We need a 7 inch FPV quadcopter for the catalogue: a long-range cruiser for flying clubs, colleges and small survey or film shops. It comes ready built, without a battery. Count on 3,000 a year. It's a middle-priced product, so cost matters, but it mustn't feel cheap. It flies in dry weather, from flat ground or a landing mat, and people will land it hard. They must be able to change a broken arm on a bench with hand tools and no soldering, using one spare that fits any corner. We also want to supply the mechanical crash spares ourselves, motors included.

It runs on six cells, 25.2 V full. It carries 1 kg: a pack of up to 0.7 kg and an action camera of up to 0.3 kg. Customers bring both, and their own battery strap. Each rotor should pull 22 N at full throttle. I want 455 g without battery, and 15 minutes of gentle cruising on 6,000 mAh. Ready to fly, antennas on, it should fit a case 450 mm square and 150 mm high inside. The pilot's camera must tilt by hand anywhere from level to 45 degrees up, and stay there.

Customers swap electronics, so keep to the usual patterns: flight boards on 30.5 mm squares with M3, a 19 mm micro camera with M2 side screws, a video transmitter on a 20 mm square with M2, motors on a 19 or 16 mm circle with M3, and 5 mm bore propellers on M5. The battery plug is XT60, the video antenna SMA, and the action camera has its standard hinge with an M5 bolt. We're an ordinary small-products maker: machining, sheet work, printing, moulding and electronics assembly here, with castings, forgings, springs, rubber and plating from suppliers nearby. Nobody can supply us with carbon-fibre plate at present, so plan without it.

**Design reasoning**

**What the rotors and payload ask**

At the target mass the craft flies at 0.455 + 1 = 1.455 kg. Each rotor then hovers at 1.455 × 9.81 / 4 = 3.6 N. Full throttle gives 4 × 22 = 88 N, about six times the weight, so the 1 kg payload presses on the top deck with about 60 N. The frame's main load is 22 N upward at each motor. The harsher case for the plates is one diagonal pulling alone.

**1. Motors on a rectangle**

The propellers sweep 177.8 mm. I put the motors 193.8 mm apart lengthwise and 223 mm across, which leaves tip gaps of 16 and 45 mm. A 193.8 mm square would be smaller, but its discs would reach within 8 mm of the centre line. They turn at the height of the top plate, whose nose is about 21 mm wide on each side. Diagonal rotors share a hand and the two diagonals turn opposite ways, so the torques cancel.

**2. Separate arms, clear of the board stack**

A frame cut in one piece saves screws, but a broken arm then scraps it. Four arms crossing at the centre would run through the stack screws: these lie at 45° and the motors at 49°, so each hole would pierce an arm where it bends most.

The arms therefore leave at 56° from the long axis, and their roots meet in pairs fore and aft of the boards. Each root lies between the bottom plate and a 2 mm clamp plate, on two M3 screws. The arm has no countersinks, so it also works upside down, and one shape fits all four corners.

**3. Aluminium where it bends, phenolic elsewhere**

Carbon is out. A phenolic arm has roughly an eighth of aluminium's stiffness and would rise about 10 mm. I choose 7075-T6, 10.5 × 5 mm.

- At the clamp's edge: 22 × 110.5 / (10.5 × 5² / 6) = 56 MPa.
- At the inner end of the lightening slots, where 5.5 mm of width is left: 22 × 64.5 / (5.5 × 5² / 6) = 62 MPa. This is the weakest section. I estimate a local peak of 70 MPa, far below 7075-T6's yield of about 500 MPa and fatigue strength of about 160 MPa.
- A solid arm would rise 1.3 mm. With the slots and the root's give I estimate 2 mm.

The clamp plates are 6061-T6, soft enough for press nuts. The decks are 3 mm phenolic laminate, braced into a box by eight posts. Phenolic also insulates under the boards.

**4. Deck height set by the stack**

Two boards on silicone grommets end in screw tips 25 mm above the bottom plate's underside. With the decks 25 mm apart, the tips stay 3 mm below the top plate. End posts are 25 mm long. Middle posts stand on the clamp plates and are 18 mm.

**5. Motors we can repair**

Finished motors would be simpler to buy, but then a bent bell or shaft depends on their maker. I buy wound 2807 stators, magnets and bearings, and we make the base, bell cap, flux ring and shaft.

- At 1300 rpm/V an ampere gives 60 / (2π × 1300) = 0.0073 N m, so the 42 A limit gives 0.3 N m.
- Full thrust should need 0.28 N m at 20,100 rpm, which is 589 W at the shaft. An ideal 7 inch disc needs 418 W for 22 N, so the propeller must reach 71 %.
- I estimate that the motor bears 0.2 N m for a minute. Full throttle is a burst.
- Two 604 bearings carry the shaft. The upper ring is a light press. An end screw, washer and O-ring hold the shaft from below and take out the play. The lower ring is a slide fit, which alone could creep on the turning shaft, so a drop of weak thread lock sets there once the end screw is tight.
- The bell is open for cooling, which dry weather allows.

**6. Soft parts where it hits the ground**

TPU guards cup the arm tips and serve as feet. The action camera's fork and the antenna mount are TPU too. Where M3 screws pass through TPU, they tighten on 2 mm steel sleeves, so the clamping doesn't relax as the plastic creeps.

**7. Camera, battery and wiring**

- The pilot's camera hangs between two side plates on M2 screws with wave washers. Friction holds its angle.
- The pack lies on a grooved EPDM pad behind the action camera.
- Each motor has a 50 A bridge. Two 12 AWG leads run to the XT60, tied to a rear post that takes the plug's pull.
- Motor leads run along the arms under PVC covers.
- The receiver's plug has four ways and the transmitter's five, so that the 9 V and 5 V plugs can't be swapped.

**How we make it at 3,000 a year**

- Plates and arms: routed from sheet, so changes need no tooling. Inside corners suit the cutter, and the tab slots have relieved corners.
- Guards, mounts and propellers: injection moulded, with draft. Propeller blades keep a 1.1 mm wall until the last 1.2 mm of chord, so that they fill. Printing would suit a few hundred mounts, but not 12,000 guards.
- Battery pad: pressed in a flat mould.
- Posts, motor bases, bell caps, rings and shafts: turned. Bases and caps are then milled; shafts are hardened and ground.
- Wire covers: sawn from extruded channel.
- Boards: assembled here. Cameras, radios, antennas and fasteners are bought.

**Assembly**

1. Build each rotor and balance it. Press it into the upper bearing with a tube backing the inner ring, then fit the lower bearing, O-ring, washer and end screw.
2. Put the stack screws in the bottom plate. Add arms, clamp plates, posts and lips.
3. Fit guards and motors, screwed from below.
4. Fit transmitter, receiver, speed controller, wire covers and flight controller.
5. Add camera, tail mount and lead tie.
6. Close the top plate. Add the action mount, pad and antenna, and the propellers last.

To change an arm, remove its four motor screws and two root screws, peel off the wire cover, and draw the root out sideways.

**Check against the brief**

- 455 g: missed. I estimate 522 g, of which the arms are 93 g. Carbon arms would save about 40 g, too little. Would the buyer accept 522 g plus the weight of a fuse?
- 1 kg payload: to be tested. The phenolic decks are the weakest pieces. At 2.5 mm my estimates would run from 27 MPa in free flight to 56 MPa if the frame is held still, against 50 MPa allowed for a lasting load. Until they can be carbon, they are 3 mm thick: 56 × (2.5 / 3)² = 39 MPa, for about 6 g.
- 22 N a rotor: to be tested. The torque margin is 0.3 against 0.28 N m; if the propeller stays under 66 %, its blades or the stator must change.
- 15 minutes: to be tested. Hover should need 0.045 N m at 8,300 rpm, or 39 W a shaft. At 70 % efficiency that takes 4 × 39 / 0.7 = 223 W from the pack, or 239 W at 1.522 kg, and the electronics take about 9 W. Four fifths of 133 Wh then lasts 26 minutes, and cruising will differ.
- Case: met, at 401 × 401 × 133 mm with antenna and turning propellers.
- Camera tilt: range met, 11° down to 71° up. Its hold under vibration is to be tested.
- Arm change and single spare: met, with six screws, no soldering and one shape for all corners.
- Standard patterns: met, with 30.5 and 20 mm squares, a 19 mm camera bay, 19 to 16 mm motor slots, a 5 mm shaft, XT60, SMA and the M5 fork. Round holes in the guards would fit only motors on a 19 mm circle, so they are slots like the arms'. For a 16 mm circle the steel sleeves slide 1.5 mm inward.
- Customer's battery strap: met, up to 20 mm wide. It has no slots of its own and passes under the top plate, where the stack's screw tips leave 3 mm. Chafed there, it would drop the pack, so lugs on the plate's edges keep it within 11 mm of the stack's middle. The tips begin at 15.25 − 1.5 = 13.75 mm.
- Own crash spares: met for the mechanical pieces; stators, magnets and bearings are bought.
- Hard landings: to be tested. I take 1.5 m/s, a fall of 115 mm. The arms give 2 mm at 22 N a foot, so four feet together take 44 N/mm and stop the loaded craft in 1500 × √(1.522 / 44,000) = 8.8 mm, or 9.2 mm with its weight. Soles 4.5 mm tall would leave the lowest screw heads 1.15 mm, and they would strike. The soles are therefore 13.5 mm tall and leave 10 mm, for about 4 g. Each foot then bears about 101 N, 4.6 times full thrust. That makes 70 × 4.6 = 322 MPa at the arms' local peak, below yield, but on the same scale 87 to 179 MPa in the decks. Phenolic breaks at roughly 100 to 150 MPa, so the upper figure predicts cracks. Unless a closer sum clears them, the decks must become glass-epoxy, which bears over 300 MPa, for about 13 g more. Drop tests must then show that the arms and decks bear the blow, as the belly doesn't share it.
- Middle price: not costed; parts, tooling and labour must be summed before release.

These weak spots remain:

- 4 × 39 = 156 A through a 60 A plug is for about ten seconds. After that the flight controller is set to limit it to the 45 A that the battery circuit bears lastingly. The plug's heating is to be tested, and the burst cut if needed. Protection against a short is missed: the red lead needs a fuse, still to be sized, that survives the burst but clears a short.
- The speed controller may shed 35 W at peak and lies 32 mm outside the propellers' discs, so its cooling is to be tested; it may need a heat sink.
- The antenna's soft seat may tilt about 5° at 6 g; its cheeks must be thicker if the video suffers.
- One kind of propeller lock nut serves both hands of rotation, so it needs checking before flight. Every spare propeller comes with a fresh nut.

The model that follows doesn't have the fuse yet, and that holds up its release.

design.py (build123d, millimetres) builds the pieces and their assembly, and ends with product, the parts list, where each made piece names the folder of its shop programs. Its other words: bodies: what moves as one, the first standing still; joins: how the copies of a body hold; joints: a tree, each at 0 in the pose drawn; holds_by: the pair that keeps a setting, or hand, or load; stops: copies that meet at the end of a range; cables: drawn only; order: each copy with the way it comes from, and how far; show: about six seconds of the product at work; carries: the load of its use; yearly: how many are made in a year; spec: the ratings, loads, sizes and flows of such a product; drives: what moves each axis; tools: tool points with their payload; balances: it walks, flies, swims or balances. Part 1 of 2:

FILE: design.py
"""+x points to the tail, the craft's left side is -y."""

import math

from build123d import *


# ---------------------------------------------------------------- layout
MOTOR_X, MOTOR_Y = 96.9, 111.5
ARM_ANGLE = 56
DECK_T, PLATE_T, ARM_T, CLAMP_T, LIP_T, PAD_T = 3, 2.5, 5, 2, 1.5, 2.4  # PLATE_T is the camera's side plates
GROOVE_PITCH, GROOVE_W, GROOVE_DEEP, GROOVE_ANGLE = 1.5, 0.6, 0.4, 45  # the battery pad's grip
DECK_GAP = 25
BOTTOM_Z = 13.3  # the guards' soles keep the lowest screw heads 10.15 off the ground, for landings at 1.5 m/s
DECK_Z = BOTTOM_Z + DECK_T
ARM_TOP = DECK_Z + ARM_T
CLAMP_TOP = ARM_TOP + CLAMP_T
TOP_Z = DECK_Z + DECK_GAP
ROOF_Z = TOP_Z + DECK_T
FRONT_POST, MID_POST, REAR_POST = (-69, 16), (35.2, 9.5), (86, 9.8)
ARM_NUT = (26.5, 17.5)
STACK_PITCH, SMALL_PITCH = 30.5, 20  # the two standard stack patterns
M3_HOLE, M2_HOLE, PRESS_NUT_HOLE, COUNTERSINK_D = 3.2, 2.2, 4.2, 6.8
ROUTER_R = 1.05  # inside corners, for a 2 mm cutter

# ---------------------------------------------------------------- plates: corners are (x, y, radius), one half of each
NOSE = [(-82.5, 4, 3), (-85.5, 10, 1.5), (-83, 15.5, 4), (-76, 20, 6), (-66, 21.5, 4)]
WAIST = [(7, 16, 4), (12, 18.5, 4), (19, 19, 4), (25, 24, 4), (33, 23.5, 4)]
BOTTOM_FORE = [(-61, 14.5, 4), (-42, 14.5, 6)]
BOTTOM_AFT = [(39, 18.8, 4), (49, 18.8, 3), (53, 15.5, 3), (68, 15.5, 3), (72, 19, 3), (79, 19, 2.5), (81, 14, 2), (88, 14.5, 3), (91.5, 9, 2), (85, 4, 3)]
BOTTOM_WINDOWS = [[(-66, 0, 2), (-60, 8, 2), (-50, 8, 2), (-44, 0, 2)], [(46, 0, 2), (52, 6, 2), (62, 6, 2), (68, 0, 2)]]  # none between the arms, where the plate bends most
SPARE_PATTERN_X = 60.7
FRONT_LIP = [(-83.2, 4, 3), (-86.3, 10, 1.5), (-83.6, 16, 4), (-76.3, 20.7, 6), (-65, 22.3, 4), (-62, 13, 3), (-68, 6, 3)]
REAR_LIP = [(80, 14.7, 2), (88.5, 15.4, 3), (92.5, 9, 2), (86, 3.5, 3)]
HORNS = [(-69.5, 4, 5), (-76.5, 8.5, 1.5), (-78.5, 11.5, 2), (-74, 18.8, 5), (-64.5, 21, 3.5), (-60, 14.5, 3), (-42, 14.5, 3), (-38, 16, 3)]
RAILS = [(27, 13.2, 4), (33, 16, 4), (40, 14.8, 4)]
RAIL_START, RAIL_END = (-27, 14), (68, 8.5)
STRAP_LUGS = [(-18, 13.9, 2), (-16, 17.5, 1.5), (-11, 17.5, 1.5), (-11, 13.8, 1.2), (11, 13.4, 1.2), (11, 17.5, 1.5), (16, 17.5, 1.5), (18, 13.3, 2)]  # keep a 20 mm battery strap between the stack screws
TOP_TAIL = [(77, 14.5, 4), (87, 14.2, 3), (92, 9, 1.5), (90.5, 6, 1.2), (80.5, 5.3, 4.5)]
LATTICE = [[(5.3, 10.3), (26.2, 10.3), (15.8, 1.6)], [(1.5, 1.3), (1.5, 10.3), (12.3, 1.3)]]  # in all four quarters
LATTICE_REAR = [(19.3, 1.3), (28, 8.5), (35.5, 1.3)]
LATTICE_FRONT = [(-17.7, 0), (-27, 7.8), (-33, 0)]
TOP_REAR_WINDOW = [(39.5, 0), (44, 7.8), (63.5, 4.2), (66, 0)]
TOP_FRONT_WINDOW = [(-60, 3), (-47, 6.5), (-41, 3)]
SPARE_SMA_X, SPARE_SMA_D, SPARE_SMA_SCREW_Y, SPARE_SMA_SCREW_D = 74.6, 8, 6.5, 2.7
EAR = [(22.5, 12.5, 3), (22, 19.5, 3), (25.5, 23, 3), (31, 22.5, 3)]
CLAMP_FRONT, CLAMP_BACK = [(28, 8, 2)], [(41, 13, 3), (41, 5, 3), (38.5, 0, 3)]

# arm: along +x, the motor at the origin; its root is given in the craft's x and y
ARM_W = 10.5
ARM_TIP = [(-14.5, ARM_W / 2, 5), (-8.5, 10.6, 3), (-3.5, 10.6, 3), (0, 9.2, 3), (4, 10.6, 3), (11.5, 11.6, 2), (13.5, 10, 2), (21, 6.8, 20), (27.3, 0, 1.5)]
ARM_ROOT = [(41, 5, 3), (38, 0.1, 1.2), (26, 0.1, 1.2), (23, 6, 3)]  # the mitre where two roots meet
ARM_NECK = -110.5
ARM_WINDOW = [(7.5, 0), (13.5, 4), (21, 0)]
ARM_SLOTS, ARM_SLOT_W, ARM_CORNER = [(-44, -19), (-67, -47)], 5, 1.6  # lighten the arm under its leads, where it bends least
ARM_CENTRE_HOLE, MOTOR_PCD, MOTOR_PCD_SMALL = 7, 19, 16  # the standard 19 and 16 mm motor patterns

# camera side plate: corners in the craft's x and z
CAMERA_BAY = 19  # standard micro camera
CAMERA_X, CAMERA_Z, CAMERA_TILT = -74.3, 30.5, 33
TAB_H, TAB_PLAY, TAB_RELIEF, SIDE_NIP = 2.4, 0.1, 0.8, 0.1  # the plate is taller than the posts by its nip, so the decks clamp it
SIDE_FOOT, SIDE_HEAD = DECK_Z - SIDE_NIP / 2, TOP_Z + SIDE_NIP / 2
FOOT_TAB, TOP_TABS = (-79, -73.5), [(-64, -58), (-48, -43)]
SIDE_BACK = [(-70, SIDE_FOOT, 0), (-71.5, 23.5, 3), (-65.5, 33, 6), (-59, 34.8, 4), (-46, 35, 3), (-39.5, 39.5, 1), (-39.5, SIDE_HEAD, 0)]
SIDE_FRONT = [(-77, SIDE_HEAD, 3), (-84.8, 37, 8), (-87.7, 29.2, 1), (-77.3, 24.8, 1.2), (-79.3, 19.3, 1.5), (-82.3, 18.5, 1), (-82.3, SIDE_FOOT, 0)]
SIDE_SLOT = (-81.8, 30, 5.5)  # x, z and length of the slot for shorter cameras

# ---------------------------------------------------------------- posts
POST_D, POST_WAIST_D, POST_END, POST_TAPER, POST_THREAD, M3_CORE = 6, 5, 5, 0.8, 7.5, 2.5
LONG_POST, SHORT_POST = DECK_GAP, TOP_Z - CLAMP_TOP
EDGE = 0.3

DRAFT = 1
LIMITER_D, LIMITER_H, TPU_SEAT = 4.5, 2, 2.2  # a screw that passes TPU tightens on a steel sleeve, and its head nips the thicker seat round it
GUARD_FLOOR, GUARD_PLAY = 2.8, 0.1
GUARD = [(-16.5, 7.2, 0.8), (-9.3, 12.7, 3), (-3.2, 12.7, 3), (0, 11.3, 2), (3.7, 12.7, 3), (12, 13.9, 2), (14.6, 11.8, 2), (22.4, 8.4, 20), (29, 2.1, 0.8)]
SOLE_D, SOLE_FOOT_D, SOLE_HOLE, HEAD_POCKET_D = 20, 11, 5.5, 6.2
MOUNT_T = 3
MOUNT_BACK = [(-30.5, 15.3, 2), (-27.3, 12, 1.5), (-34.5, 3, 3)]
MOUNT_WINDOW = [(-48, 9), (-41, 3)]
FORK_X, FORK_H, FORK_D, PRONG_T, PRONG_GAP, FORK_HOLE = -59.3, 11, 15, 3, 3.2, 5.2  # standard action camera fork, M5 bolt
FORK_ROOT, FORK_BOSS_D, FORK_BOSS_H, FORK_NUT_AF, FORK_NUT_BOSS_D, FORK_NUT_H = 1.5, 9.5, 0.6, 8.1, 12, 2.5
SLEEVE_D, SLEEVE_BORE, SLEEVE_Z0, SLEEVE_Z1 = 8, POST_D - 0.3, 17.5, 37.5  # stretched over the posts' knurls
AERIAL_X, AERIAL_Z, EYE_D, EYE_BORE, EYE_T = 109.5, 21.5, 9.2, 4.7, 3.2
BOOM_Z0, BOOM_Z1 = 18.8, 24.5
SMA_X, SMA_Z, SMA_ANGLE, SMA_HOLE, SMA_FLATS = 92, 33, 38.6, 6.5, 8  # SMA bulkhead jack
SMA_PLATE_T, SMA_PLATE_UP, SMA_PLATE_DOWN, SMA_WALL = 5, 5.8, 7, 2.5  # the wall is what the pocket for the jack's hexagon leaves
CHEEK_Y, CHEEK_T = 8.8, 3
COVER_L, COVER_W, COVER_H, COVER_WALL, COVER_FROM = 70, 9.6, 3.6, 1, 34
FLUTES, FLUTE_PITCH, FLUTE_R, FLUTE_DEEP = 6, 1.1, 0.5, 0.2

# ---------------------------------------------------------------- 2807 motor, z from the arm's top
BASE_D, BASE_T, SCALLOP_D, SCALLOP_AT = 25, 3.5, 9, 13
STATOR_D, STATOR_BORE, STATOR_Z, STATOR_H, TEETH = 28, 14, 6.6, 7, 12
STATOR_SEAT_D, BOSS_TOP, LAND_D = 15.5, 14.5, 10.4
YOKE_D, TOOTH_W, SHOE_T, SLOT_GAP, COIL_W, COIL_OVER = 16.8, 2.2, 0.8, 1.4, 4.3, 2.2
BEARING_D, BEARING_BORE, BEARING_W, LOW_BEARING_Z, INNER_RING_D = 12, 4, 4, 2.5, 6.6  # 604ZZ
BELL_D, RING_Z, RING_H = 33.3, 6, 9
RING_BORE = 30.9  # the wall carries the magnets' flux from pole to pole
MAGNETS, MAGNET_T, MAGNET_ARC, GLUE_LINE = 14, 1.2, 19, 0.02
SPIGOT_H, CAP_BORE, CAP_ROUND, CAP_RIM_Z, CAP_HUB_D, CAP_TOP = 1.4, 29.3, 3, 18.9, 12.5, 19.7
COMB_H, COMB_PLAY = 1.5, 0.3  # the spigot ends in teeth that space the magnets, with this play in degrees
CAP_POCKET_Z, CAP_NECK_D, CAP_NECK_Z = 17.3, 8.5, 15.2
SPOKES, SPOKE_W, WINDOW_IN, WINDOW_OUT, WINDOW_R = 6, 2.2, 7.2, 14.6, 1.6
SHAFT_D, SHAFT_TOP, SHAFT_THREAD_Z, SHAFT_HOLLOW = 5, 33.8, 25.4, (2.5, 9)  # M5 propeller thread
COLLAR_D, O_RING_CORD, O_RING_ROOM, END_THREAD, END_CORE = 6.2, 1, 0.8, (2.5, 6.5), (2.05, 8.5)
SHAFT_PRESS, SHANK_PLAY, RING_PRESS, BEARING_SEAT = 0.02, 0.01, 0.08, BEARING_D - 0.01
HIGH_BEARING_Z, JOURNAL_D = BOSS_TOP - BEARING_W, BEARING_BORE - 0.01  # below the upper bearing the shaft is a slide fit, so that the O-ring can preload the pair
CAP_Z = RING_Z + RING_H
COMB_Z = CAP_Z - SPIGOT_H - COMB_H
SHAFT_Z = LOW_BEARING_Z - O_RING_ROOM

# ---------------------------------------------------------------- 7 x 4 inch propeller
HUB_D, HUB_H, HUB_BORE, BLADES = 13.5, 6.5, SHAFT_D, 3  # the bore is reamed, a push fit on the shaft
BLADE_CAMBER, BLADE_CREST = 0.035, 0.3  # the camber, and where the section is thickest, as shares of the chord
BLADE_WALL, BLADE_RUN_OUT, BLADE_TAIL = 1.1, 1.2, 0.5  # the blade keeps the wall that the mould fills, and runs out to its trailing edge only over the last of the chord
HUB_POCKET_R, HUB_POCKET_W, HUB_POCKET_ARC, HUB_POCKET_DEEP = 4.6, 1.5, 30, 4.5  # between the blades, clear of their pull of 420 N each
BLADE = [  # radius; leading edge y, z; trailing edge y, z; thickness
    (3.5, 5.5, 4.6, -5.5, 1.6, 4), (10, 5.1, 5.8, -5.3, 1.2, 3.5), (19, 6.4, 7.4, -6.8, 0.8, 2.9), (33, 8.6, 8.3, -8, 0.8, 2.3), (47, 8.5, 7.4, -8, 1.5, 1.9),
    (61, 7, 6.1, -7.4, 2.2, 1.6), (75, 4.7, 5, -6.5, 2.6, 1.4), (89, 1.5, 3.8, -5.3, 2.6, 1.2)]
PROP_D, TIP_RAKE = 177.8, 28
ROTORS = [  # name, side in x and y, hand (1: anticlockwise from above), angle of a blade. Diagonal rotors share a hand, as flight needs
    ("rear right", 1, 1, -1, -123), ("front right", -1, 1, 1, -130), ("front left", -1, -1, -1, -160), ("rear left", 1, -1, 1, -116)]

# ---------------------------------------------------------------- boards and equipment
BOARD_T, BOARD_HOLE, GROMMET_D, GROMMET_LONG, GROMMET_SHORT, GROMMET_SQUEEZE, M3_NUT_H = 1.6, 4, 6, 4, 1.4, 0.3, 2.4
ESC_Z = DECK_Z + M3_NUT_H + GROMMET_LONG
ESC_TOP = ESC_Z + BOARD_T
FC_Z = ESC_TOP + 2 * GROMMET_LONG
ESC = [(-21, 17, 1), (-17.5, 20.5, 1), (17.5, 20.5, 1), (21, 17, 1), (21, 9, 1), (26.5, 8, 1), (26.5, 1.7, 0.8), (22, 1.7, 1)]  # a notch parts the two battery tabs
FC_SIZE, FC_CORNER = 38, 3.5
MOTOR_PAD_PITCH, MOTOR_PAD_Y, BATTERY_PAD, CAPACITOR_LEG = 4, 18.6, (23.7, 4.8), (20.2, 2.5)
SOCKET_H, SOCKET_DEEP, PLUG_OUT = 2.9, 4.3, 1.5  # JST SH, 1 mm pitch
ESC_SOCKET_X, FC_SOCKET_X, FC_REAR_SOCKET_Y = -20.5, 18.5, 7.4
RX_WAYS, VTX_WAYS = 4, 5  # unlike plugs, so that the 5 V and 9 V leads can't be swapped; the transmitter's fifth way is empty
CAMERA_PAD_X, PAD_PITCH, WAVE_WASHER_T = -17.3, 2, 0.5
CAMERA_PLUG_AT, CAMERA_PLUG_TURN, CAMERA_PLUG_DIP, CAMERA_PLUG_SIZE, CAMERA_PLUG_PITCH = (-43, -5.5, 26), 22, 30, (7, 5.5, 3.2), 1.25
CAMERA_BACK, CAMERA_FRONT, LENS_D, LENS_FROM, LENS_TO, LENS_NECK_D = 7.5, 4.5, 15.5, 8, 16.3, 12
VTX_X, VTX_L, VTX_W, VTX_H, VTX_SPACER = 57, 24.5, 28, 7.2, 2.5
RX_X, RX_L, RX_W, RX_H = 75.7, 10.5, 20, 4.7
ANTENNA_L, ANTENNA_STEM_D, ANTENNA_HEAD_D, ANTENNA_HEAD_L, ANTENNA_AT = 146, 4, 15, 13.5, 5.5
AERIAL_SPAN, AERIAL_ROOT_D, AERIAL_WIRE_D, AERIAL_TIP = 152, 5, 1.6, (3, 14)
XT60_X, XT60_Z, XT60_W, XT60_T, XT60_H, XT60_COVER_H, XT60_PITCH, XT60_TURN = 84.8, 69.5, 15.5, 8, 13, 10, 7.2, -115  # standard XT60: its square end is plus and takes the red lead, its chamfered end the black
CAPACITOR_X, CAPACITOR_Z, CAPACITOR_D, CAPACITOR_L, CAPACITOR_LEG_D, CAPACITOR_HOLE, LEG_SLEEVE_D = 28, 36, 10, 20, 0.8, 1, 1.5
TIE_X, TIE_W, TIE_T, TIE_HEAD, LEADS_Z = 42, 2.5, 1, 4, 29
LEADS_Y, LEAD_TIE_Z = 1, 38.3  # at the tail the battery leads lean to the right post, and are tied to it
MOTOR_WIRE_D, BATTERY_WIRE_D, SIGNAL_WIRE_D, COAX_D = 2.3, 4.3, 1, 1.4

ON_FLOOR = (Align.CENTER, Align.CENTER, Align.MIN)
HANGING = (Align.CENTER, Align.CENTER, Align.MAX)


# ================================================================ helpers
def bend(before, p, after, r):
    """Start, middle and end of the arc that rounds the corner p."""
    a, b = (before - p).normalized(), (after - p).normalized()
    half = math.radians(a.get_angle(b)) / 2
    run = r / math.tan(half)
    return (p + a * run, p + (a + b).normalized() * (r / math.sin(half) - r), p + b * run) if run > 1e-6 else (p,)


def outline(corners, radius=0):
    """A face through corners (x, y) or (x, y, radius), each rounded by its radius."""
    points = [Vector(*c[:2]) for c in corners]
    arcs = [bend(points[k - 1], points[k], points[(k + 1) % len(points)], c[2] if len(c) > 2 else radius) for k, c in enumerate(corners)]
    edges = [Edge.make_three_point_arc(*arc) for arc in arcs if len(arc) == 3]
    edges += [Edge.make_line(arcs[k - 1][-1], arc[0]) for k, arc in enumerate(arcs)]
    face = Face(Wire(edges))
    return face if face.normal_at().Z > 0 else -face


def flip(corners, sx=1, sy=-1):
    return [(sx * c[0], sy * c[1], *c[2:]) for c in corners]


def both_sides(half):
    """One half's corners, and their mirror image across the centre line."""
    return list(half) + flip([c for c in reversed(half) if c[1] != 0])


def pair(spot):
    return [spot, *flip([spot])]


def four(spot):
    return pair(spot) + flip(pair(spot), -1, 1)


def square(pitch, x=0):
    return [(x + u, v) for u, v in four((pitch / 2, pitch / 2))]


def on_arm(spot):
    """A spot of the craft's rear right quarter, as the arm sees it."""
    p = Vector(spot[0] - MOTOR_X, spot[1] - MOTOR_Y).rotate(Axis.Z, -ARM_ANGLE)
    return (p.X, p.Y, *spot[2:])


def turned(profile):
    """The half section (radius, z) of a round piece, ready to revolve."""
    return Plane.XZ * outline(profile)


MOTOR_HOLES = square(MOTOR_PCD / math.sqrt(2))
SIDE_Y = (CAMERA_BAY + PLATE_T) / 2


def tab_slot(tab, side):
    """As long as its tab; the cutter runs out sideways at each corner, so that the tab bears on both ends."""
    length, width = tab[1] - tab[0], PLATE_T + TAB_PLAY
    with BuildSketch() as slot:
        with Locations((sum(tab) / 2, side * SIDE_Y)):
            Rectangle(length, width)
            with GridLocations(length - 2 * TAB_RELIEF, width, 2, 2):
                Circle(TAB_RELIEF)
    return slot.face()


def lattice():
    cells = [flip(cell, sx, sy) for cell in LATTICE for sx in (1, -1) for sy in (1, -1)] + [LATTICE_REAR, flip(LATTICE_REAR)]
    return [outline(cell, ROUTER_R) for cell in cells]


# ================================================================ frame
def make_bottom_plate():
    with BuildPart() as plate:
        with BuildSketch():
            add(outline(both_sides(NOSE + BOTTOM_FORE + flip(WAIST[::-1], -1, 1) + WAIST + BOTTOM_AFT)))
            add([outline(both_sides(window)) for window in BOTTOM_WINDOWS], mode=Mode.SUBTRACT)
            add([tab_slot(FOOT_TAB, side) for side in (1, -1)], mode=Mode.SUBTRACT)
            with Locations(*pair(FRONT_POST), *pair(REAR_POST), *four(MID_POST), *four(ARM_NUT), *square(STACK_PITCH), *square(STACK_PITCH, SPARE_PATTERN_X)):
                Circle(M3_HOLE / 2, mode=Mode.SUBTRACT)
            with Locations(*square(SMALL_PITCH), *square(SMALL_PITCH, VTX_X)):
                Circle(M2_HOLE / 2, mode=Mode.SUBTRACT)
        extrude(amount=DECK_T)
    return plate.part


def make_top_plate():
    with BuildPart() as plate:
        with BuildSketch():
            add(outline(both_sides(HORNS + [(*RAIL_START, 4)] + STRAP_LUGS + RAILS + [(*RAIL_END, 2)] + TOP_TAIL)))
            add(lattice(), mode=Mode.SUBTRACT)
            add([outline(both_sides(window), ROUTER_R) for window in (LATTICE_FRONT, TOP_REAR_WINDOW, TOP_FRONT_WINDOW)], mode=Mode.SUBTRACT)
            add([tab_slot(tab, side) for tab in TOP_TABS for side in (1, -1)], mode=Mode.SUBTRACT)
            with Locations(*MOUNT_SCREWS):
                Circle(M3_HOLE / 2, mode=Mode.SUBTRACT)
            with Locations((SPARE_SMA_X, 0)):
                Circle(SPARE_SMA_D / 2, mode=Mode.SUBTRACT)
            with Locations(*pair((SPARE_SMA_X, SPARE_SMA_SCREW_Y))):
                Circle(SPARE_SMA_SCREW_D / 2, mode=Mode.SUBTRACT)
        extrude(amount=DECK_T)
        with Locations(*[(x, y, DECK_T) for x, y in FLUSH_SCREWS]):
            CounterSinkHole(M3_HOLE / 2, COUNTERSINK_D / 2, counter_sink_angle=90)
    return plate.part


MOUNT_SCREWS = pair(FRONT_POST) + flip(pair(MID_POST), -1, 1)
FLUSH_SCREWS = pair(MID_POST) + pair(REAR_POST)


def make_battery_pad():
    length = RAIL_END[0] - RAIL_START[0]
    with BuildPart() as pad:
        with BuildSketch():
            front = [(*LATTICE_FRONT[0], ROUTER_R), (*LATTICE_FRONT[1], 0.5), (*RAIL_START, 0.5)]
            back = [(*RAIL_END, 0.5), (*TOP_REAR_WINDOW[2], 0.5), (*TOP_REAR_WINDOW[1], ROUTER_R), (*TOP_REAR_WINDOW[0], ROUTER_R)]
            add(outline(both_sides(front + RAILS + back)))
            add(lattice(), mode=Mode.SUBTRACT)
            with Locations(*pair(MID_POST)):
                Circle(COUNTERSINK_D / 2, mode=Mode.SUBTRACT)
        extrude(amount=PAD_T)
        with BuildSketch(Plane.XY.offset(PAD_T)):
            with Locations(Location((MID_POST[0] / 2, 0), GROOVE_ANGLE)), GridLocations(0, GROOVE_PITCH, 1, round(length / GROOVE_PITCH)):
                Rectangle(2 * length, GROOVE_W)
        extrude(amount=-GROOVE_DEEP, mode=Mode.SUBTRACT)
    return pad.part


def make_clamp_plate():
    with BuildPart() as plate:
        with BuildSketch():
            add(outline(both_sides(CLAMP_FRONT + EAR + CLAMP_BACK)))
            with Locations(*pair(MID_POST)):
                Circle(M3_HOLE / 2, mode=Mode.SUBTRACT)
            with Locations(*pair(ARM_NUT)):
                Circle(PRESS_NUT_HOLE / 2, mode=Mode.SUBTRACT)
        extrude(amount=CLAMP_T)
    return plate.part


def make_arm():
    """One arm serves all four corners: two are laid upside down."""
    root = [(ARM_NECK, -ARM_W / 2, 3), *[on_arm(c) for c in ARM_ROOT + EAR[:3]], (ARM_NECK, ARM_W / 2, 3)]
    with BuildPart() as arm:
        with BuildSketch():
            add(outline(both_sides(ARM_TIP) + root))
            Circle(ARM_CENTRE_HOLE / 2, mode=Mode.SUBTRACT)
            add(outline(both_sides(ARM_WINDOW), ARM_CORNER), mode=Mode.SUBTRACT)
            for x0, x1 in ARM_SLOTS:
                with Locations(((x0 + x1) / 2, 0)):
                    SlotOverall(x1 - x0, ARM_SLOT_W, mode=Mode.SUBTRACT)
            with PolarLocations((MOTOR_PCD + MOTOR_PCD_SMALL) / 4, 4, 45):
                SlotCenterToCenter((MOTOR_PCD - MOTOR_PCD_SMALL) / 2, M3_HOLE, mode=Mode.SUBTRACT)
            with Locations(on_arm(MID_POST), on_arm(ARM_NUT)):
                Circle(M3_HOLE / 2, mode=Mode.SUBTRACT)
        extrude(amount=ARM_T)
    return arm.part


def make_side_plate():
    """Drawn flat: its y is the craft's z."""
    def tab(x0, x1, z, way):
        relief, r = 2 * ROUTER_R * math.copysign(1.05, x1 - x0), ROUTER_R
        low, high = z - way * 1.1 * r, z + way * TAB_H
        return [(x0 - relief, z, 0), (x0 - relief, low, r), (x0, low, r), (x0, high, 0.4), (x1, high, 0.4), (x1, low, r), (x1 + relief, low, r), (x1 + relief, z, 0)]

    front_tab, rear_tab = (tab(x1, x0, SIDE_HEAD, 1) for x0, x1 in TOP_TABS)
    with BuildPart() as plate:
        with BuildSketch():
            add(outline(tab(*FOOT_TAB, SIDE_FOOT, -1) + SIDE_BACK + rear_tab[:6] + front_tab[2:] + SIDE_FRONT))
            with Locations((CAMERA_X, CAMERA_Z)):
                Circle(M2_HOLE / 2, mode=Mode.SUBTRACT)
            with Locations(SIDE_SLOT[:2]):
                SlotOverall(SIDE_SLOT[2], M2_HOLE, mode=Mode.SUBTRACT)
        extrude(amount=PLATE_T)
    return plate.part


def lip(half, post):
    with BuildPart() as plate:
        with BuildSketch():
            add(outline(both_sides(half)))
            with Locations(*pair(post)):
                Circle(M3_HOLE / 2, mode=Mode.SUBTRACT)
        extrude(amount=LIP_T)
    return plate.part


def make_front_lip():
    return lip(FRONT_LIP, FRONT_POST)


def make_rear_lip():
    return lip(REAR_LIP, REAR_POST)


def post(length):
    """Waisted, with knurled ends, tapped M3 from both."""
    end = [(M3_CORE / 2, POST_THREAD), (1.5, POST_THREAD), (1.5, 0), (POST_D / 2 - EDGE, 0), (POST_D / 2, EDGE), (POST_D / 2, POST_END), (POST_WAIST_D / 2, POST_END + POST_TAPER)]
    with BuildPart() as column:
        revolve(turned(end + [(r, length - z) for r, z in reversed(end)]), Axis.Z)
    return column.part


def make_long_post():
    return post(LONG_POST)


def make_short_post():
    return post(SHORT_POST)


def make_wire_cover():
    """A channel along x, stuck on the arm over the three motor leads."""
    out, inside = COVER_W / 2, COVER_W / 2 - COVER_WALL
    half = [(inside, COVER_H - COVER_WALL, 0.6), (inside, 0, 0), (out, 0, 0), (out, COVER_H, 0.6 + COVER_WALL)]
    with BuildPart() as cover:
        with BuildSketch(Plane.YZ):
            add(outline(half + flip(half[::-1], -1, 1)))
            with Locations((0, COVER_H + FLUTE_R - FLUTE_DEEP)), GridLocations(FLUTE_PITCH, 0, FLUTES, 1):
                Circle(FLUTE_R, mode=Mode.SUBTRACT)
        extrude(amount=COVER_L)
    return cover.part


# ================================================================ TPU pieces
def guard_pocket():
    """The arm's tip with a little play, open toward the root."""
    return outline(both_sides([(GUARD[0][0] - 5, ARM_W / 2, 0)] + ARM_TIP)).outer_wire().offset_2d(GUARD_PLAY)


def make_guard():
    """Cups the arm's tip and is the craft's foot; z = 0 is the arm's underside."""
    with BuildPart() as guard:
        with BuildSketch(Plane.XY.offset(ARM_T)):
            add(outline(both_sides(GUARD)))
        extrude(amount=-ARM_T - GUARD_FLOOR, taper=DRAFT)
        with Locations((0, 0, -DECK_Z)):
            Cone(SOLE_FOOT_D / 2, SOLE_D / 2, DECK_Z - GUARD_FLOOR, align=ON_FLOOR)
        extrude(Face(guard_pocket()), ARM_T, (0, 0, 1), mode=Mode.SUBTRACT)
        Hole(SOLE_HOLE / 2)  # a key reaches the shaft's end screw
        for width, z in ((LIMITER_D, 0), (HEAD_POCKET_D, -TPU_SEAT)):  # slots, for both motor patterns
            with BuildSketch(Plane.XY.offset(z)):
                with PolarLocations((MOTOR_PCD + MOTOR_PCD_SMALL) / 4, 4, 45):
                    SlotCenterToCenter((MOTOR_PCD - MOTOR_PCD_SMALL) / 2, width)
            extrude(amount=-DECK_Z, mode=Mode.SUBTRACT)
    return guard.part


FORK_W = 3 * PRONG_T + 2 * PRONG_GAP


def make_action_mount():
    """Three prongs on a foot that shares the four front screws; z = 0 is the top plate's face."""
    r, lean = FORK_D / 2, math.tan(math.radians(DRAFT / 2)) * (FORK_H + FORK_D / 2 - MOUNT_T)
    with BuildPart() as mount:
        with BuildSketch():
            add(outline(both_sides(HORNS + MOUNT_BACK)))
            add(outline(both_sides(MOUNT_WINDOW), 0.8), mode=Mode.SUBTRACT)
        extrude(amount=MOUNT_T, taper=DRAFT)
        with BuildPart() as fork:
            with BuildSketch(Plane.XZ):
                side = [(r + FORK_ROOT + 0.5, MOUNT_T - 1, 0), (r + FORK_ROOT + 0.5, MOUNT_T, 0), (r + 0.25, MOUNT_T, FORK_ROOT), (r - 0.15, FORK_H + r, r - 0.2)]
                with Locations((FORK_X, 0)):
                    add(outline(side + flip(side[::-1], -1, 1)))
            extrude(amount=FORK_W, both=True)
            with BuildSketch(Plane.YZ.offset(FORK_X)):
                with GridLocations(PRONG_T + PRONG_GAP, 0, 3, 1):
                    add(outline([(-PRONG_T / 2, MOUNT_T - 1), (PRONG_T / 2, MOUNT_T - 1), (PRONG_T / 2 - lean, FORK_H + r + 1), (lean - PRONG_T / 2, FORK_H + r + 1)]))
            extrude(amount=FORK_D, both=True, mode=Mode.INTERSECT)
        bolt = Plane.XZ.shift_origin((FORK_X, 0, FORK_H))
        with Locations(bolt.offset(FORK_W / 2 - 1)):
            Cylinder(FORK_BOSS_D / 2, 1 + FORK_BOSS_H, align=ON_FLOOR)
        with Locations(bolt.offset(1 - FORK_W / 2)):
            Cylinder(FORK_NUT_BOSS_D / 2, 1 + FORK_NUT_H, align=HANGING)  # holds an M5 nut
        with BuildSketch(bolt.offset(-FORK_W / 2)):
            RegularPolygon(FORK_NUT_AF / 2, 6, major_radius=False)
        extrude(amount=-FORK_NUT_H, mode=Mode.SUBTRACT)
        with Locations(bolt):
            Cylinder(FORK_HOLE / 2, 2 * FORK_W, mode=Mode.SUBTRACT)
        with Locations(*[(x, y, MOUNT_T) for x, y in MOUNT_SCREWS]):
            CounterBoreHole(LIMITER_D / 2, 3, MOUNT_T - TPU_SEAT)
    return mount.part


SMA_WAY = Vector(1, 0, 0).rotate(Axis.Y, -SMA_ANGLE)
SMA_PLANE = Plane((SMA_X, 0, SMA_Z), (0, 1, 0), SMA_WAY)
EYE_Y = REAR_POST[1] + 1.2


def on_sma_plate(up, deep):
    """The craft's x and z of a spot on the slanted plate."""
    p = SMA_PLANE.from_local_coords((0, up, -deep))
    return (p.X, p.Z)


def make_tail_mount():
    """Two sleeves for the rear posts, a slanted plate on two cheeks for the SMA jack, and two booms with eyes for the aerial; drawn where it sits."""
    lean = math.tan(math.radians(DRAFT / 2))
    with BuildPart() as mount:
        with Locations(*[(x, y, AERIAL_Z) for x, y in pair(REAR_POST)]):
            Cone(SLEEVE_D / 2, SLEEVE_D / 2 - lean * (SLEEVE_Z1 - AERIAL_Z), SLEEVE_Z1 - AERIAL_Z, align=ON_FLOOR)
            Cone(SLEEVE_D / 2 - lean * (AERIAL_Z - SLEEVE_Z0), SLEEVE_D / 2, AERIAL_Z - SLEEVE_Z0, align=HANGING)
        with BuildSketch(Plane.XZ.offset(EYE_Y), Plane.XZ.offset(-EYE_Y)):
            add(outline([(REAR_POST[0], BOOM_Z0), (AERIAL_X, AERIAL_Z - EYE_D / 2 + 0.4), (AERIAL_X, BOOM_Z1 - 1), (REAR_POST[0], BOOM_Z1)]))
            with Locations((AERIAL_X, AERIAL_Z)):
                Circle(EYE_D / 2)
                Circle(EYE_BORE / 2, mode=Mode.SUBTRACT)
        extrude(amount=EYE_T / 2, both=True)
        with BuildSketch(SMA_PLANE):
            with Locations((0, SMA_PLATE_UP)):
                Rectangle(2 * CHEEK_Y, SMA_PLATE_UP + SMA_PLATE_DOWN, align=(Align.CENTER, Align.MAX))
            Circle(SMA_HOLE / 2, mode=Mode.SUBTRACT)
        extrude(amount=-SMA_PLATE_T)
        with BuildSketch(Plane.XZ.offset(CHEEK_Y), Plane.XZ.offset(CHEEK_T - CHEEK_Y)):
            add(outline([on_sma_plate(SMA_PLATE_UP, 0), on_sma_plate(-SMA_PLATE_DOWN, 0), (REAR_POST[0] + SLEEVE_D / 2, AERIAL_Z), (REAR_POST[0], AERIAL_Z), (REAR_POST[0], SMA_Z)]))
        extrude(amount=-CHEEK_T)
        with BuildSketch(SMA_PLANE.offset(-SMA_WALL)) as pocket:  # keeps the jack from turning, and opens downward to leave the mould
            RegularPolygon(SMA_FLATS / 2, 6, major_radius=False, rotation=30)
        extrude(amount=-SMA_PLATE_T, mode=Mode.SUBTRACT)
        extrude(pocket.sketch, SMA_PLATE_T, (0, 0, -1), mode=Mode.SUBTRACT)
        with Locations(*[(x, y, 0) for x, y in pair(REAR_POST)]):
            Cylinder(SLEEVE_BORE / 2, TOP_Z, align=ON_FLOOR, mode=Mode.SUBTRACT)
    return mount.part


# ================================================================ motor
def make_motor_base():
    seat, top_seat_z = BEARING_SEAT / 2, HIGH_BEARING_Z
    inside = [(seat + EDGE, BOSS_TOP), (seat, BOSS_TOP - EDGE), (seat, top_seat_z), (LAND_D / 2, top_seat_z), (LAND_D / 2, LOW_BEARING_Z + BEARING_W),
              (seat, LOW_BEARING_Z + BEARING_W), (seat, EDGE), (seat + EDGE, 0)]
    boss = STATOR_BORE / 2 - GLUE_LINE
    outside = [(BASE_D / 2, 0), (BASE_D / 2, BASE_T - 0.5), (BASE_D / 2 - 0.5, BASE_T), (STATOR_SEAT_D / 2, BASE_T), (STATOR_SEAT_D / 2, STATOR_Z), (boss, STATOR_Z),
               (boss, BOSS_TOP - EDGE), (boss - EDGE, BOSS_TOP)]
    with BuildPart() as base:
        revolve(turned(inside + outside), Axis.Z)
        with PolarLocations(SCALLOP_AT, 4):
            Cylinder(SCALLOP_D / 2, BASE_T, align=ON_FLOOR, mode=Mode.SUBTRACT)
        with Locations(*MOTOR_HOLES):
            Cylinder(1.5, BASE_T, align=ON_FLOOR, mode=Mode.SUBTRACT)
    return base.part


def cap_window():
    with BuildSketch() as window:
        Circle(WINDOW_OUT)
        Circle(WINDOW_IN, mode=Mode.SUBTRACT)
        apex, half = SPOKE_W / 2 / math.sin(math.pi / SPOKES), math.tan(math.pi / SPOKES)
        add(outline([(apex, 0), (apex + BELL_D, BELL_D * half), (apex + BELL_D, -BELL_D * half)]), mode=Mode.INTERSECT)
        fillet(window.vertices(), WINDOW_R)
    return window.face()


def make_bell_cap():
    bore, spigot, foot = SHAFT_D / 2, (RING_BORE + RING_PRESS) / 2, COMB_Z
    section = [(bore, CAP_NECK_Z), (CAP_NECK_D / 2, CAP_NECK_Z), (CAP_NECK_D / 2, CAP_POCKET_Z), (CAP_BORE / 2, CAP_POCKET_Z), (CAP_BORE / 2, foot),
               (spigot - EDGE, foot), (spigot, foot + EDGE), (spigot, CAP_Z), (BELL_D / 2, CAP_Z), (BELL_D / 2, CAP_RIM_Z, CAP_ROUND),
               (CAP_HUB_D / 2 + CAP_TOP - CAP_RIM_Z, CAP_RIM_Z), (CAP_HUB_D / 2, CAP_TOP), (bore, CAP_TOP)]
    window = cap_window()
    with BuildPart() as cap:
        revolve(turned(section), Axis.Z)
        with BuildSketch():
            with PolarLocations(0, SPOKES):
                add(window)
        extrude(amount=CAP_TOP, mode=Mode.SUBTRACT)
        with BuildSketch(Plane.XY.offset(COMB_Z)):
            with PolarLocations(0, MAGNETS):
                add(outline([(0, 0), *[tuple(Vector(BELL_D, 0).rotate(Axis.Z, way * (MAGNET_ARC + COMB_PLAY) / 2))[:2] for way in (-1, 1)]]))
        extrude(amount=COMB_H, mode=Mode.SUBTRACT)
    return cap.part


def make_flux_ring():
    with BuildPart() as ring:
        with BuildSketch(Plane.XY.offset(RING_Z)):
            Circle(BELL_D / 2)
            Circle(RING_BORE / 2, mode=Mode.SUBTRACT)
        extrude(amount=RING_H)
        chamfer(ring.edges().filter_by(GeomType.CIRCLE).group_by(Axis.Z)[0].sort_by(SortBy.RADIUS)[-1], EDGE)
    return ring.part


def make_motor_shaft():
    journal, seat, r = JOURNAL_D / 2, (SHAFT_D + SHAFT_PRESS) / 2, SHAFT_D / 2
    section = [(END_THREAD[0] / 2, SHAFT_Z), (journal - 0.2, SHAFT_Z), (journal, SHAFT_Z + 0.2), (journal, HIGH_BEARING_Z - EDGE),
               (BEARING_BORE / 2, HIGH_BEARING_Z), (BEARING_BORE / 2, BOSS_TOP), (COLLAR_D / 2, BOSS_TOP), (COLLAR_D / 2, CAP_NECK_Z),
               (seat, CAP_NECK_Z), (seat, CAP_TOP - EDGE), (r - SHANK_PLAY / 2, CAP_TOP), (r - SHANK_PLAY / 2, SHAFT_THREAD_Z), (r, SHAFT_THREAD_Z), (r, SHAFT_TOP - 0.5), (r - 0.5, SHAFT_TOP),
               (SHAFT_HOLLOW[0] / 2, SHAFT_TOP), (SHAFT_HOLLOW[0] / 2, SHAFT_TOP - SHAFT_HOLLOW[1]), (0, SHAFT_TOP - SHAFT_HOLLOW[1] - 0.45),
               (0, SHAFT_Z + END_CORE[1] + 0.4), (END_CORE[0] / 2, SHAFT_Z + END_CORE[1]), (END_CORE[0] / 2, SHAFT_Z + END_THREAD[1]), (END_THREAD[0] / 2, SHAFT_Z + END_THREAD[1])]
    with BuildPart() as shaft:
        revolve(turned(section), Axis.Z)
    return shaft.part


def make_stator_core():
    with BuildPart() as core:
        with BuildSketch(Plane.XY.offset(STATOR_Z)):
            Circle(STATOR_D / 2)
            Circle(STATOR_D / 2 - SHOE_T, mode=Mode.SUBTRACT)
            with PolarLocations(STATOR_D / 2, TEETH, 180 / TEETH):
                Rectangle(4 * SHOE_T, SLOT_GAP, mode=Mode.SUBTRACT)
            with PolarLocations(STATOR_BORE / 2, TEETH):
                Rectangle((STATOR_D - STATOR_BORE - SHOE_T) / 2, TOOTH_W, align=(Align.MIN, Align.CENTER))
            Circle(YOKE_D / 2)
            Circle(STATOR_BORE / 2, mode=Mode.SUBTRACT)
        extrude(amount=STATOR_H)
    return core.part


def make_stator_winding():
    """Twelve coils, and the ring of their links under the core."""
    start, end, low = YOKE_D / 2 + 0.2, STATOR_D / 2 - SHOE_T - 0.3, STATOR_Z - COIL_OVER
    with BuildPart() as coil:
        with BuildSketch(Plane.YZ.offset(start)):
            with Locations((0, STATOR_Z + STATOR_H / 2)):
                SlotOverall(STATOR_H + 2 * COIL_OVER, COIL_W, rotation=90)
                Rectangle(TOOTH_W, STATOR_H, mode=Mode.SUBTRACT)
        extrude(amount=end - start)
    with BuildPart() as winding:
        with PolarLocations(0, TEETH):
            add(coil.part)
        revolve(turned([(start + 0.5, low - 0.2), (start + 2.5, low - 0.2), (start + 2.5, low + 0.8), (start + 0.5, low + 0.8)]), Axis.Z)
    return winding.part


def make_magnet():
    back = RING_BORE / 2 - GLUE_LINE
    with BuildPart() as magnet:
        revolve(turned([(back - MAGNET_T, STATOR_Z), (back, STATOR_Z), (back, STATOR_Z + STATOR_H), (back - MAGNET_T, STATOR_Z + STATOR_H)]), Axis.Z, MAGNET_ARC)
    return magnet.part


def ring(outer, bore, height):
    with BuildPart() as part:
        with BuildSketch():
            Circle(outer / 2)
            Circle(bore / 2, mode=Mode.SUBTRACT)
        extrude(amount=height)
    return part.part


def make_bearing_outer():
    return ring(BEARING_D, INNER_RING_D + 0.2, BEARING_W)


def make_bearing_inner():
    return ring(INNER_RING_D, BEARING_BORE, BEARING_W)


def make_o_ring():
    """4 x 1; the washer squeezes it by a fifth against the lower bearing."""
    with BuildPart() as seal:
        Torus((BEARING_BORE + O_RING_CORD) / 2, O_RING_CORD / 2)
    return seal.part


def blade_section(row, hand):
    """A cambered aerofoil: an elliptic nose, a parabolic back, and a wedge to the trailing edge."""
    x, y0, z0, y1, z1, thick = row
    shoulder = 1 - BLADE_RUN_OUT / (y0 - y1)

    def at(s, rise):
        return Vector(x, hand * (y0 + s * (y1 - y0)), z0 + s * (z1 - z0) + 4 * BLADE_CAMBER * (y0 - y1) * s * (1 - s) + rise)

    def thickness(s):
        if s < BLADE_CREST:
            return thick * math.sqrt(1 - (1 - s / BLADE_CREST) ** 2)
        return thick - (thick - BLADE_WALL) * ((s - BLADE_CREST) / (1 - BLADE_CREST)) ** 2

    stations = range(-8, 9)
    points = [at(shoulder * (k / 8) ** 2, math.copysign(thickness((k / 8) ** 2) / 2, k)) for k in stations]
    wedge = Wire.make_polygon([points[-1], at(1, BLADE_TAIL / 2), at(1, -BLADE_TAIL / 2), points[0]], close=False)
    return Wire([Edge.make_spline(points, parameters=list(stations)), *wedge.edges()])


def propeller(hand):
    tip_y, lean = BLADE[-1][3], HUB_H * math.tan(math.radians(0.7 * DRAFT))
    with BuildPart() as blade:
        add(Solid.make_loft([blade_section(row, hand) for row in BLADE]))
        with Locations(Location((math.sqrt((PROP_D / 2) ** 2 - tip_y ** 2), hand * tip_y, 0), (0, 0, hand * TIP_RAKE))):
            Box(HUB_D, 3 * HUB_D, 3 * HUB_H, align=(Align.MIN, Align.CENTER, Align.CENTER), mode=Mode.SUBTRACT)
    with BuildPart() as prop:
        Cone(HUB_D / 2, HUB_D / 2 - lean, HUB_H, align=ON_FLOOR)
        with PolarLocations(0, BLADES):
            add(blade.part)
        revolve(turned([(0, 0), (HUB_BORE / 2 + EDGE, 0), (HUB_BORE / 2, EDGE), (HUB_BORE / 2, HUB_H), (0, HUB_H)]), Axis.Z, mode=Mode.SUBTRACT)
        with BuildSketch(Plane.XY.offset(HUB_H)):
            for middle in ((k + 0.5) * 360 / BLADES for k in range(BLADES)):
                SlotArc(Edge.make_circle(HUB_POCKET_R, start_angle=middle - HUB_POCKET_ARC / 2, end_angle=middle + HUB_POCKET_ARC / 2), HUB_POCKET_W)
        extrude(amount=-HUB_POCKET_DEEP, taper=DRAFT, mode=Mode.SUBTRACT)
    return prop.part


def make_propeller_ccw():
    return propeller(1)


def make_propeller_cw():
    return propeller(-1)


# ================================================================ boards
def bare_board(shape):
    with BuildPart() as board:
        with BuildSketch():
            add(shape)
            with Locations(*square(STACK_PITCH)):
                Circle(BOARD_HOLE / 2, mode=Mode.SUBTRACT)
        extrude(amount=BOARD_T)
    return board.part


def make_speed_controller():
    with BuildSketch() as shape:
        add(outline(both_sides(ESC)))
        with Locations(*pair(CAPACITOR_LEG)):
            Circle(CAPACITOR_HOLE / 2, mode=Mode.SUBTRACT)
    return bare_board(shape.sketch)


def make_flight_controller():
    return bare_board(outline(both_sides([(-FC_SIZE / 2, FC_SIZE / 2), (FC_SIZE / 2, FC_SIZE / 2)]), FC_CORNER))

# ================================================================ bought parts
SCREW_HEADS = {  # half section of the head, width and depth of its socket or cross
    "ISO7380 M3": ([(2.85, 0), (2.85, 0.3), (2.3, 1.2, 2), (1.2, 1.65)], 2, 1.1), "ISO7380 M2.5": ([(2.35, 0), (2.35, 0.25), (1.9, 1, 1.6), (1, 1.4)], 1.5, 0.9),
    "ISO7045 M2": ([(2, 0), (2, 0.7), (1.7, 1.4, 1), (1.1, 1.6)], 1.9, 0.9), "ISO10642 M3": ([(3.36, 0)], 2, 1.2)}


def screw(kind, length):
    head, key, deep = SCREW_HEADS[kind]
    r, top = float(kind.rpartition("M")[2]) / 2, head[-1][1]
    with BuildPart() as part:
        revolve(turned([(0, -length), (r - 0.3, -length), (r, 0.3 - length), (r, r - head[0][0] if top == 0 else 0), *head, (0, top)]), Axis.Z)
        with BuildSketch(Plane.XY.offset(top)):
            if kind.startswith("ISO7045"):
                Rectangle(key, key / 4)
                Rectangle(key / 4, key)
            else:
                RegularPolygon(key / 2, 6, major_radius=False)
        extrude(amount=-deep, mode=Mode.SUBTRACT)
    return part.part


def nut(d, flats, height):
    with BuildPart() as part:
        with BuildSketch():
            RegularPolygon(flats / 2, 6, major_radius=False)
        extrude(amount=height)
        revolve(turned([(d / 2, 0), (flats / 2, 0), (0.6 * flats, 0.06 * flats), (0.6 * flats, height - 0.06 * flats), (flats / 2, height), (d / 2, height)]), Axis.Z, mode=Mode.INTERSECT)
    return part.part


def make_press_nut():
    with BuildPart() as part:
        revolve(turned([(1.5, -0.9), (PRESS_NUT_HOLE / 2, -0.9), (PRESS_NUT_HOLE / 2, 0), (3.15, 0), (3.15, 1.5), (1.5, 1.5)]), Axis.Z)
    return part.part


def make_propeller_nut():
    hexagon = nut(SHAFT_D, 8, 4.6)
    with BuildPart() as part:
        add(hexagon)
        revolve(turned([(SHAFT_D / 2, 0), (5.7, 0), (5.7, 0.8), (3.9, 1.5), (3.9, 6.2, 0.9), (SHAFT_D / 2, 6.2)]), Axis.Z)
    return part.part


def grommet(above):
    """z = 0 is the board's underside."""
    r, neck = GROMMET_D / 2, BOARD_HOLE / 2
    with BuildPart() as part:
        revolve(turned([(1.5, -GROMMET_LONG), (r, -GROMMET_LONG, 0.4), (r, 0), (neck, 0), (neck, BOARD_T), (r, BOARD_T), (r, BOARD_T + above, 0.4), (1.5, BOARD_T + above)]), Axis.Z)
    return part.part


def socket(ways):
    """A side-entry JST SH socket with its keyed plug in it; the mouth is at x = 0 and faces -x."""
    with BuildPart() as part:
        Box(SOCKET_DEEP, ways + 2, SOCKET_H, align=(Align.MIN, Align.CENTER, Align.MIN))
        with Locations((0, 0, SOCKET_H / 2)):
            Box(PLUG_OUT, ways + 1, SOCKET_H - 0.8, align=(Align.MAX, Align.CENTER, Align.CENTER))
    return part.part


def make_camera():
    """Looks along -x, and tilts about y."""
    with BuildPart() as camera:
        with BuildSketch(Plane.YZ.offset(-CAMERA_FRONT)):
            RectangleRounded(CAMERA_BAY, CAMERA_BAY, 1.5)
        extrude(amount=CAMERA_FRONT + CAMERA_BACK)
        r = LENS_D / 2
        revolve(outline([(-CAMERA_FRONT, 0), (-CAMERA_FRONT, LENS_NECK_D / 2), (-LENS_FROM, LENS_NECK_D / 2), (-LENS_FROM, r), (-LENS_TO, r, 0.6), (-LENS_TO, r - 1.2), (0.8 - LENS_TO, r - 1.5), (0.8 - LENS_TO, 0)]), Axis.X)
        with Locations(Plane.XZ.offset(CAMERA_BAY / 2), Plane.XZ.offset(-CAMERA_BAY / 2)):
            Cylinder(1, 8, mode=Mode.SUBTRACT)
    return camera.part


def make_camera_plug():
    """A mated pair in the camera's lead, which lies along x."""
    length, width, height = CAMERA_PLUG_SIZE
    with BuildPart() as plug:
        Box(length, width - 0.8, height - 0.8)
        Box(length / 2, width, height, align=(Align.MIN, Align.CENTER, Align.CENTER))
    return plug.part


def make_lens():
    r = LENS_D / 2 - 1.5
    with BuildPart() as lens:
        revolve(outline([(0.8 - LENS_TO, 0), (0.8 - LENS_TO, r), (0.6 - LENS_TO, r), (0.2 - LENS_TO, r / 3, 12), (0.2 - LENS_TO, 0)]), Axis.X)
    return lens.part


VTX_PLUG_X, VTX_PLUG_W, VTX_PLUG_Z = -3, 10.5, 1.6


def make_transmitter():
    """A board in a finned heat sink, with four M2 threads underneath."""
    with BuildPart() as vtx:
        with BuildSketch():
            RectangleRounded(VTX_L, VTX_W, 1.5)
        extrude(amount=VTX_H)
        with Locations((0, 0, VTX_H)):
            with GridLocations(0, 3, 1, 6):
                Box(VTX_L, 1.5, 1.5, align=HANGING, mode=Mode.SUBTRACT)
        with Locations(*square(SMALL_PITCH)):
            Cylinder(1, 4, align=ON_FLOOR, mode=Mode.SUBTRACT)
    return vtx.part


def make_transmitter_plug():
    with BuildPart() as plug:
        with Locations((VTX_PLUG_X, -VTX_W / 2, VTX_PLUG_Z)):
            Box(VTX_PLUG_W + 1.5, 1, 5.4, align=(Align.CENTER, Align.MAX, Align.MIN))
            Box(VTX_PLUG_W, 2.5, 4, align=(Align.CENTER, Align.MAX, Align.MIN))
    return plug.part


def make_receiver():
    with BuildPart() as receiver:
        with BuildSketch(Plane.XZ):
            RectangleRounded(RX_L, RX_H, 1.2, align=(Align.CENTER, Align.MIN))
        extrude(amount=RX_W / 2, both=True)
    return receiver.part


def make_aerial():
    """A T dipole along y; its stem points to the nose."""
    tip, half, r = AERIAL_TIP, AERIAL_SPAN / 2, AERIAL_WIRE_D / 2
    with BuildPart() as aerial:
        arm = [(AERIAL_ROOT_D / 2, EYE_Y + EYE_T / 2), (r, EYE_Y + EYE_T / 2 + 2), (r, half - tip[1]), (tip[0] / 2, half - tip[1] + 0.5), (tip[0] / 2, half, 1), (0, half)]
        revolve(outline(arm + flip(arm[::-1])), Axis.Y)
        with BuildSketch():
            add(outline(both_sides([(-11, 1.8, 1), (-5, 2.5, 3), (-2.5, 7, 1), (3, 6, 2)])))
        extrude(amount=3, both=True)
    return aerial.part


SMA_THREAD_D, SMA_PITCH, SMA_NUT_H = 6.35, 25.4 / 36, 2


def make_sma_jack():
    """z = 0 is the outer face of the tail mount's plate."""
    with BuildPart() as jack:
        with BuildSketch(Plane.XY.offset(-SMA_WALL)):
            RegularPolygon(SMA_FLATS / 2, 6, major_radius=False, rotation=30)
        extrude(amount=-2)
        revolve(turned([(0, -SMA_WALL - 6), (1.6, -SMA_WALL - 6), (1.6, -SMA_WALL), (SMA_THREAD_D / 2, -SMA_WALL), (SMA_THREAD_D / 2, ANTENNA_AT + 4), (0, ANTENNA_AT + 4)]), Axis.Z)
    return jack.part


def make_antenna_plug():
    with BuildPart() as plug:
        with BuildSketch():
            RegularPolygon(SMA_FLATS / 2, 6, major_radius=False)
        extrude(amount=7)
        Cylinder(SMA_THREAD_D / 2, 4, align=ON_FLOOR, mode=Mode.SUBTRACT)
    return plug.part


def make_antenna():
    stem, head, neck = ANTENNA_STEM_D / 2, ANTENNA_HEAD_D / 2, ANTENNA_L - ANTENNA_HEAD_L
    with BuildPart() as antenna:
        revolve(turned([(0, 7), (3.6, 7), (3.6, 15.5, 1), (2.9, 17, 1), (2.9, 20, 1), (2.5, 21, 1), (2.5, 26), (stem, 26), (stem, neck - 2), (2.7, neck - 2), (2.7, neck),
                        (head, neck + 2.3, 1), (head, ANTENNA_L, 0.8), (0, ANTENNA_L)]), Axis.Z)
    return antenna.part


def xt60_outline(grow=0):
    w, t = XT60_W / 2 + grow, XT60_T / 2 + grow
    return outline(both_sides([(-w, t, 0.8), (w - 2.5, t, 0.8), (w, t - 2.5, 0.8)]))


def make_battery_plug():
    with BuildPart() as plug:
        extrude(xt60_outline(), XT60_H)
        extrude(xt60_outline(0.3), 1.2)
        extrude(Pos(0, 0, XT60_H) * xt60_outline(-0.8), -8, mode=Mode.SUBTRACT)
        with Locations((XT60_PITCH / 2, 0, 0), (-XT60_PITCH / 2, 0, 0)):
            Cylinder(1.75, XT60_H - 1, align=ON_FLOOR)
    return plug.part


def make_plug_cover():
    with BuildPart() as cover:
        extrude(xt60_outline(0.1), -XT60_COVER_H, taper=4)
    return cover.part


def make_capacitor():
    """Drawn where it sits, with its sleeved legs bent down to their own holes beside the battery pads."""
    with BuildPart() as capacitor:
        with Locations(Plane.YZ.shift_origin((0, 0, CAPACITOR_Z)).offset(CAPACITOR_X)):
            Cylinder(CAPACITOR_D / 2, CAPACITOR_L, align=ON_FLOOR)
        fillet(capacitor.edges().filter_by(GeomType.CIRCLE), 0.6)
        for x, y in pair(CAPACITOR_LEG):
            with BuildLine() as leg:
                FilletPolyline((CAPACITOR_X + 1, y, CAPACITOR_Z), (CAPACITOR_X - 2, y, CAPACITOR_Z), (x, y, ESC_TOP + 3), (x, y, ESC_TOP + 1), radius=2)
            with BuildSketch(Plane(leg.line @ 0, z_dir=leg.line % 0)):
                Circle(LEG_SLEEVE_D / 2)
            sweep(path=leg.line)
            with Locations((x, y, ESC_Z - 0.5)):
                Cylinder(CAPACITOR_LEG_D / 2, BOARD_T + 2, align=ON_FLOOR)
    return capacitor.part


def make_cable_tie():
    """Binds the capacitor to the two battery leads; drawn where it sits."""
    with BuildSketch() as bundle:
        with BuildLine():
            CenterArc((0, CAPACITOR_Z), CAPACITOR_D / 2, 0, 180)
            low, r = LEADS_Z - BATTERY_WIRE_D / 2, CAPACITOR_D / 2
            FilletPolyline((-r, CAPACITOR_Z), (-BATTERY_WIRE_D - 0.1, low), (BATTERY_WIRE_D + 0.1, low), (r, CAPACITOR_Z), radius=BATTERY_WIRE_D / 2)
        make_face()
    with BuildPart() as tie:
        with BuildSketch(Plane.YZ.offset(TIE_X)):
            add(offset(bundle.sketch, TIE_T, mode=Mode.PRIVATE))
            with Locations((r, CAPACITOR_Z - TIE_HEAD)):
                Rectangle(TIE_HEAD, TIE_HEAD, align=(Align.MIN, Align.CENTER))
            add(bundle.sketch, mode=Mode.SUBTRACT)
        extrude(amount=TIE_W)
    return tie.part


def make_lead_tie():
    """Binds both battery leads to the right rear post, which takes the plug's pull; drawn where it sits."""
    (x, y), r = REAR_POST, POST_D / 2
    with BuildSketch() as bundle:
        add(outline([(x + r, y + r, r), (x - r, y + r, r), (x - 6.3, 3, 2.4), (x - 3.3, LEADS_Y - 4.5, 2.4), (x + r, LEADS_Y - 4.5, 2.4)]))
        with Locations(REAR_POST):
            Circle(r)
    with BuildPart() as tie:
        with BuildSketch(Plane.XY.offset(LEAD_TIE_Z)):
            add(offset(bundle.sketch, TIE_T, mode=Mode.PRIVATE))
            with Locations((x - r, y)):
                Rectangle(TIE_HEAD, TIE_HEAD, align=(Align.MAX, Align.CENTER))
            add(bundle.sketch, mode=Mode.SUBTRACT)
        extrude(amount=TIE_W)
    return tie.part


def make_lead_sleeve():
    with BuildPart() as sleeve:
        with BuildSketch(Plane.YZ):
            with Locations((0, MOTOR_WIRE_D / 2 + 0.6)):
                SlotOverall(3 * MOTOR_WIRE_D + 1.4, MOTOR_WIRE_D + 1.2)
                SlotOverall(3 * MOTOR_WIRE_D + 0.3, MOTOR_WIRE_D + 0.2, mode=Mode.SUBTRACT)
        extrude(amount=15)
    return sleeve.part


# ================================================================ places
def heading(sx, sy):
    return math.degrees(math.atan2(sy * math.sin(math.radians(ARM_ANGLE)), sx * math.cos(math.radians(ARM_ANGLE))))


def at(spot, z):
    return Location((*spot, z))


UNDER = Location((0, 0, 0), (180, 0, 0))
MOTORS = [Location((sx * MOTOR_X, sy * MOTOR_Y, ARM_TOP), (0, 0, heading(sx, sy))) for _, sx, sy, _, _ in ROTORS]
ARMS = [m * (Pos(0, 0, -ARM_T) if sx == sy else UNDER) for m, (_, sx, sy, _, _) in zip(MOTORS, ROTORS)]
BELLS = [Location((sx * MOTOR_X, sy * MOTOR_Y, ARM_TOP), (0, 0, angle)) for _, sx, sy, _, angle in ROTORS]
PROPS = {hand: [b * Pos(0, 0, CAP_TOP) for b, r in zip(BELLS, ROTORS) if r[3] == hand] for hand in (1, -1)}
BEARING_ZS = (LOW_BEARING_Z, HIGH_BEARING_Z)
CAMERA = Location((CAMERA_X, 0, CAMERA_Z), (0, CAMERA_TILT, 0))
CAMERA_SEATS = [CAMERA * Location((0, side * (CAMERA_BAY / 2 + PLATE_T), 0), (-90 * side, 0, 0)) for side in (1, -1)]
CAMERA_PLUG = Location(CAMERA_PLUG_AT, (0, 0, CAMERA_PLUG_TURN)) * Rot(0, -CAMERA_PLUG_DIP, 0)
VTX = Location((VTX_X, 0, DECK_Z + VTX_SPACER))
SMA = SMA_PLANE.location
XT60 = Location((XT60_X, LEADS_Y, XT60_Z + XT60_COVER_H), (0, 0, XT60_TURN))
END_POSTS = pair(FRONT_POST) + pair(REAR_POST)
STACK = square(STACK_PITCH)
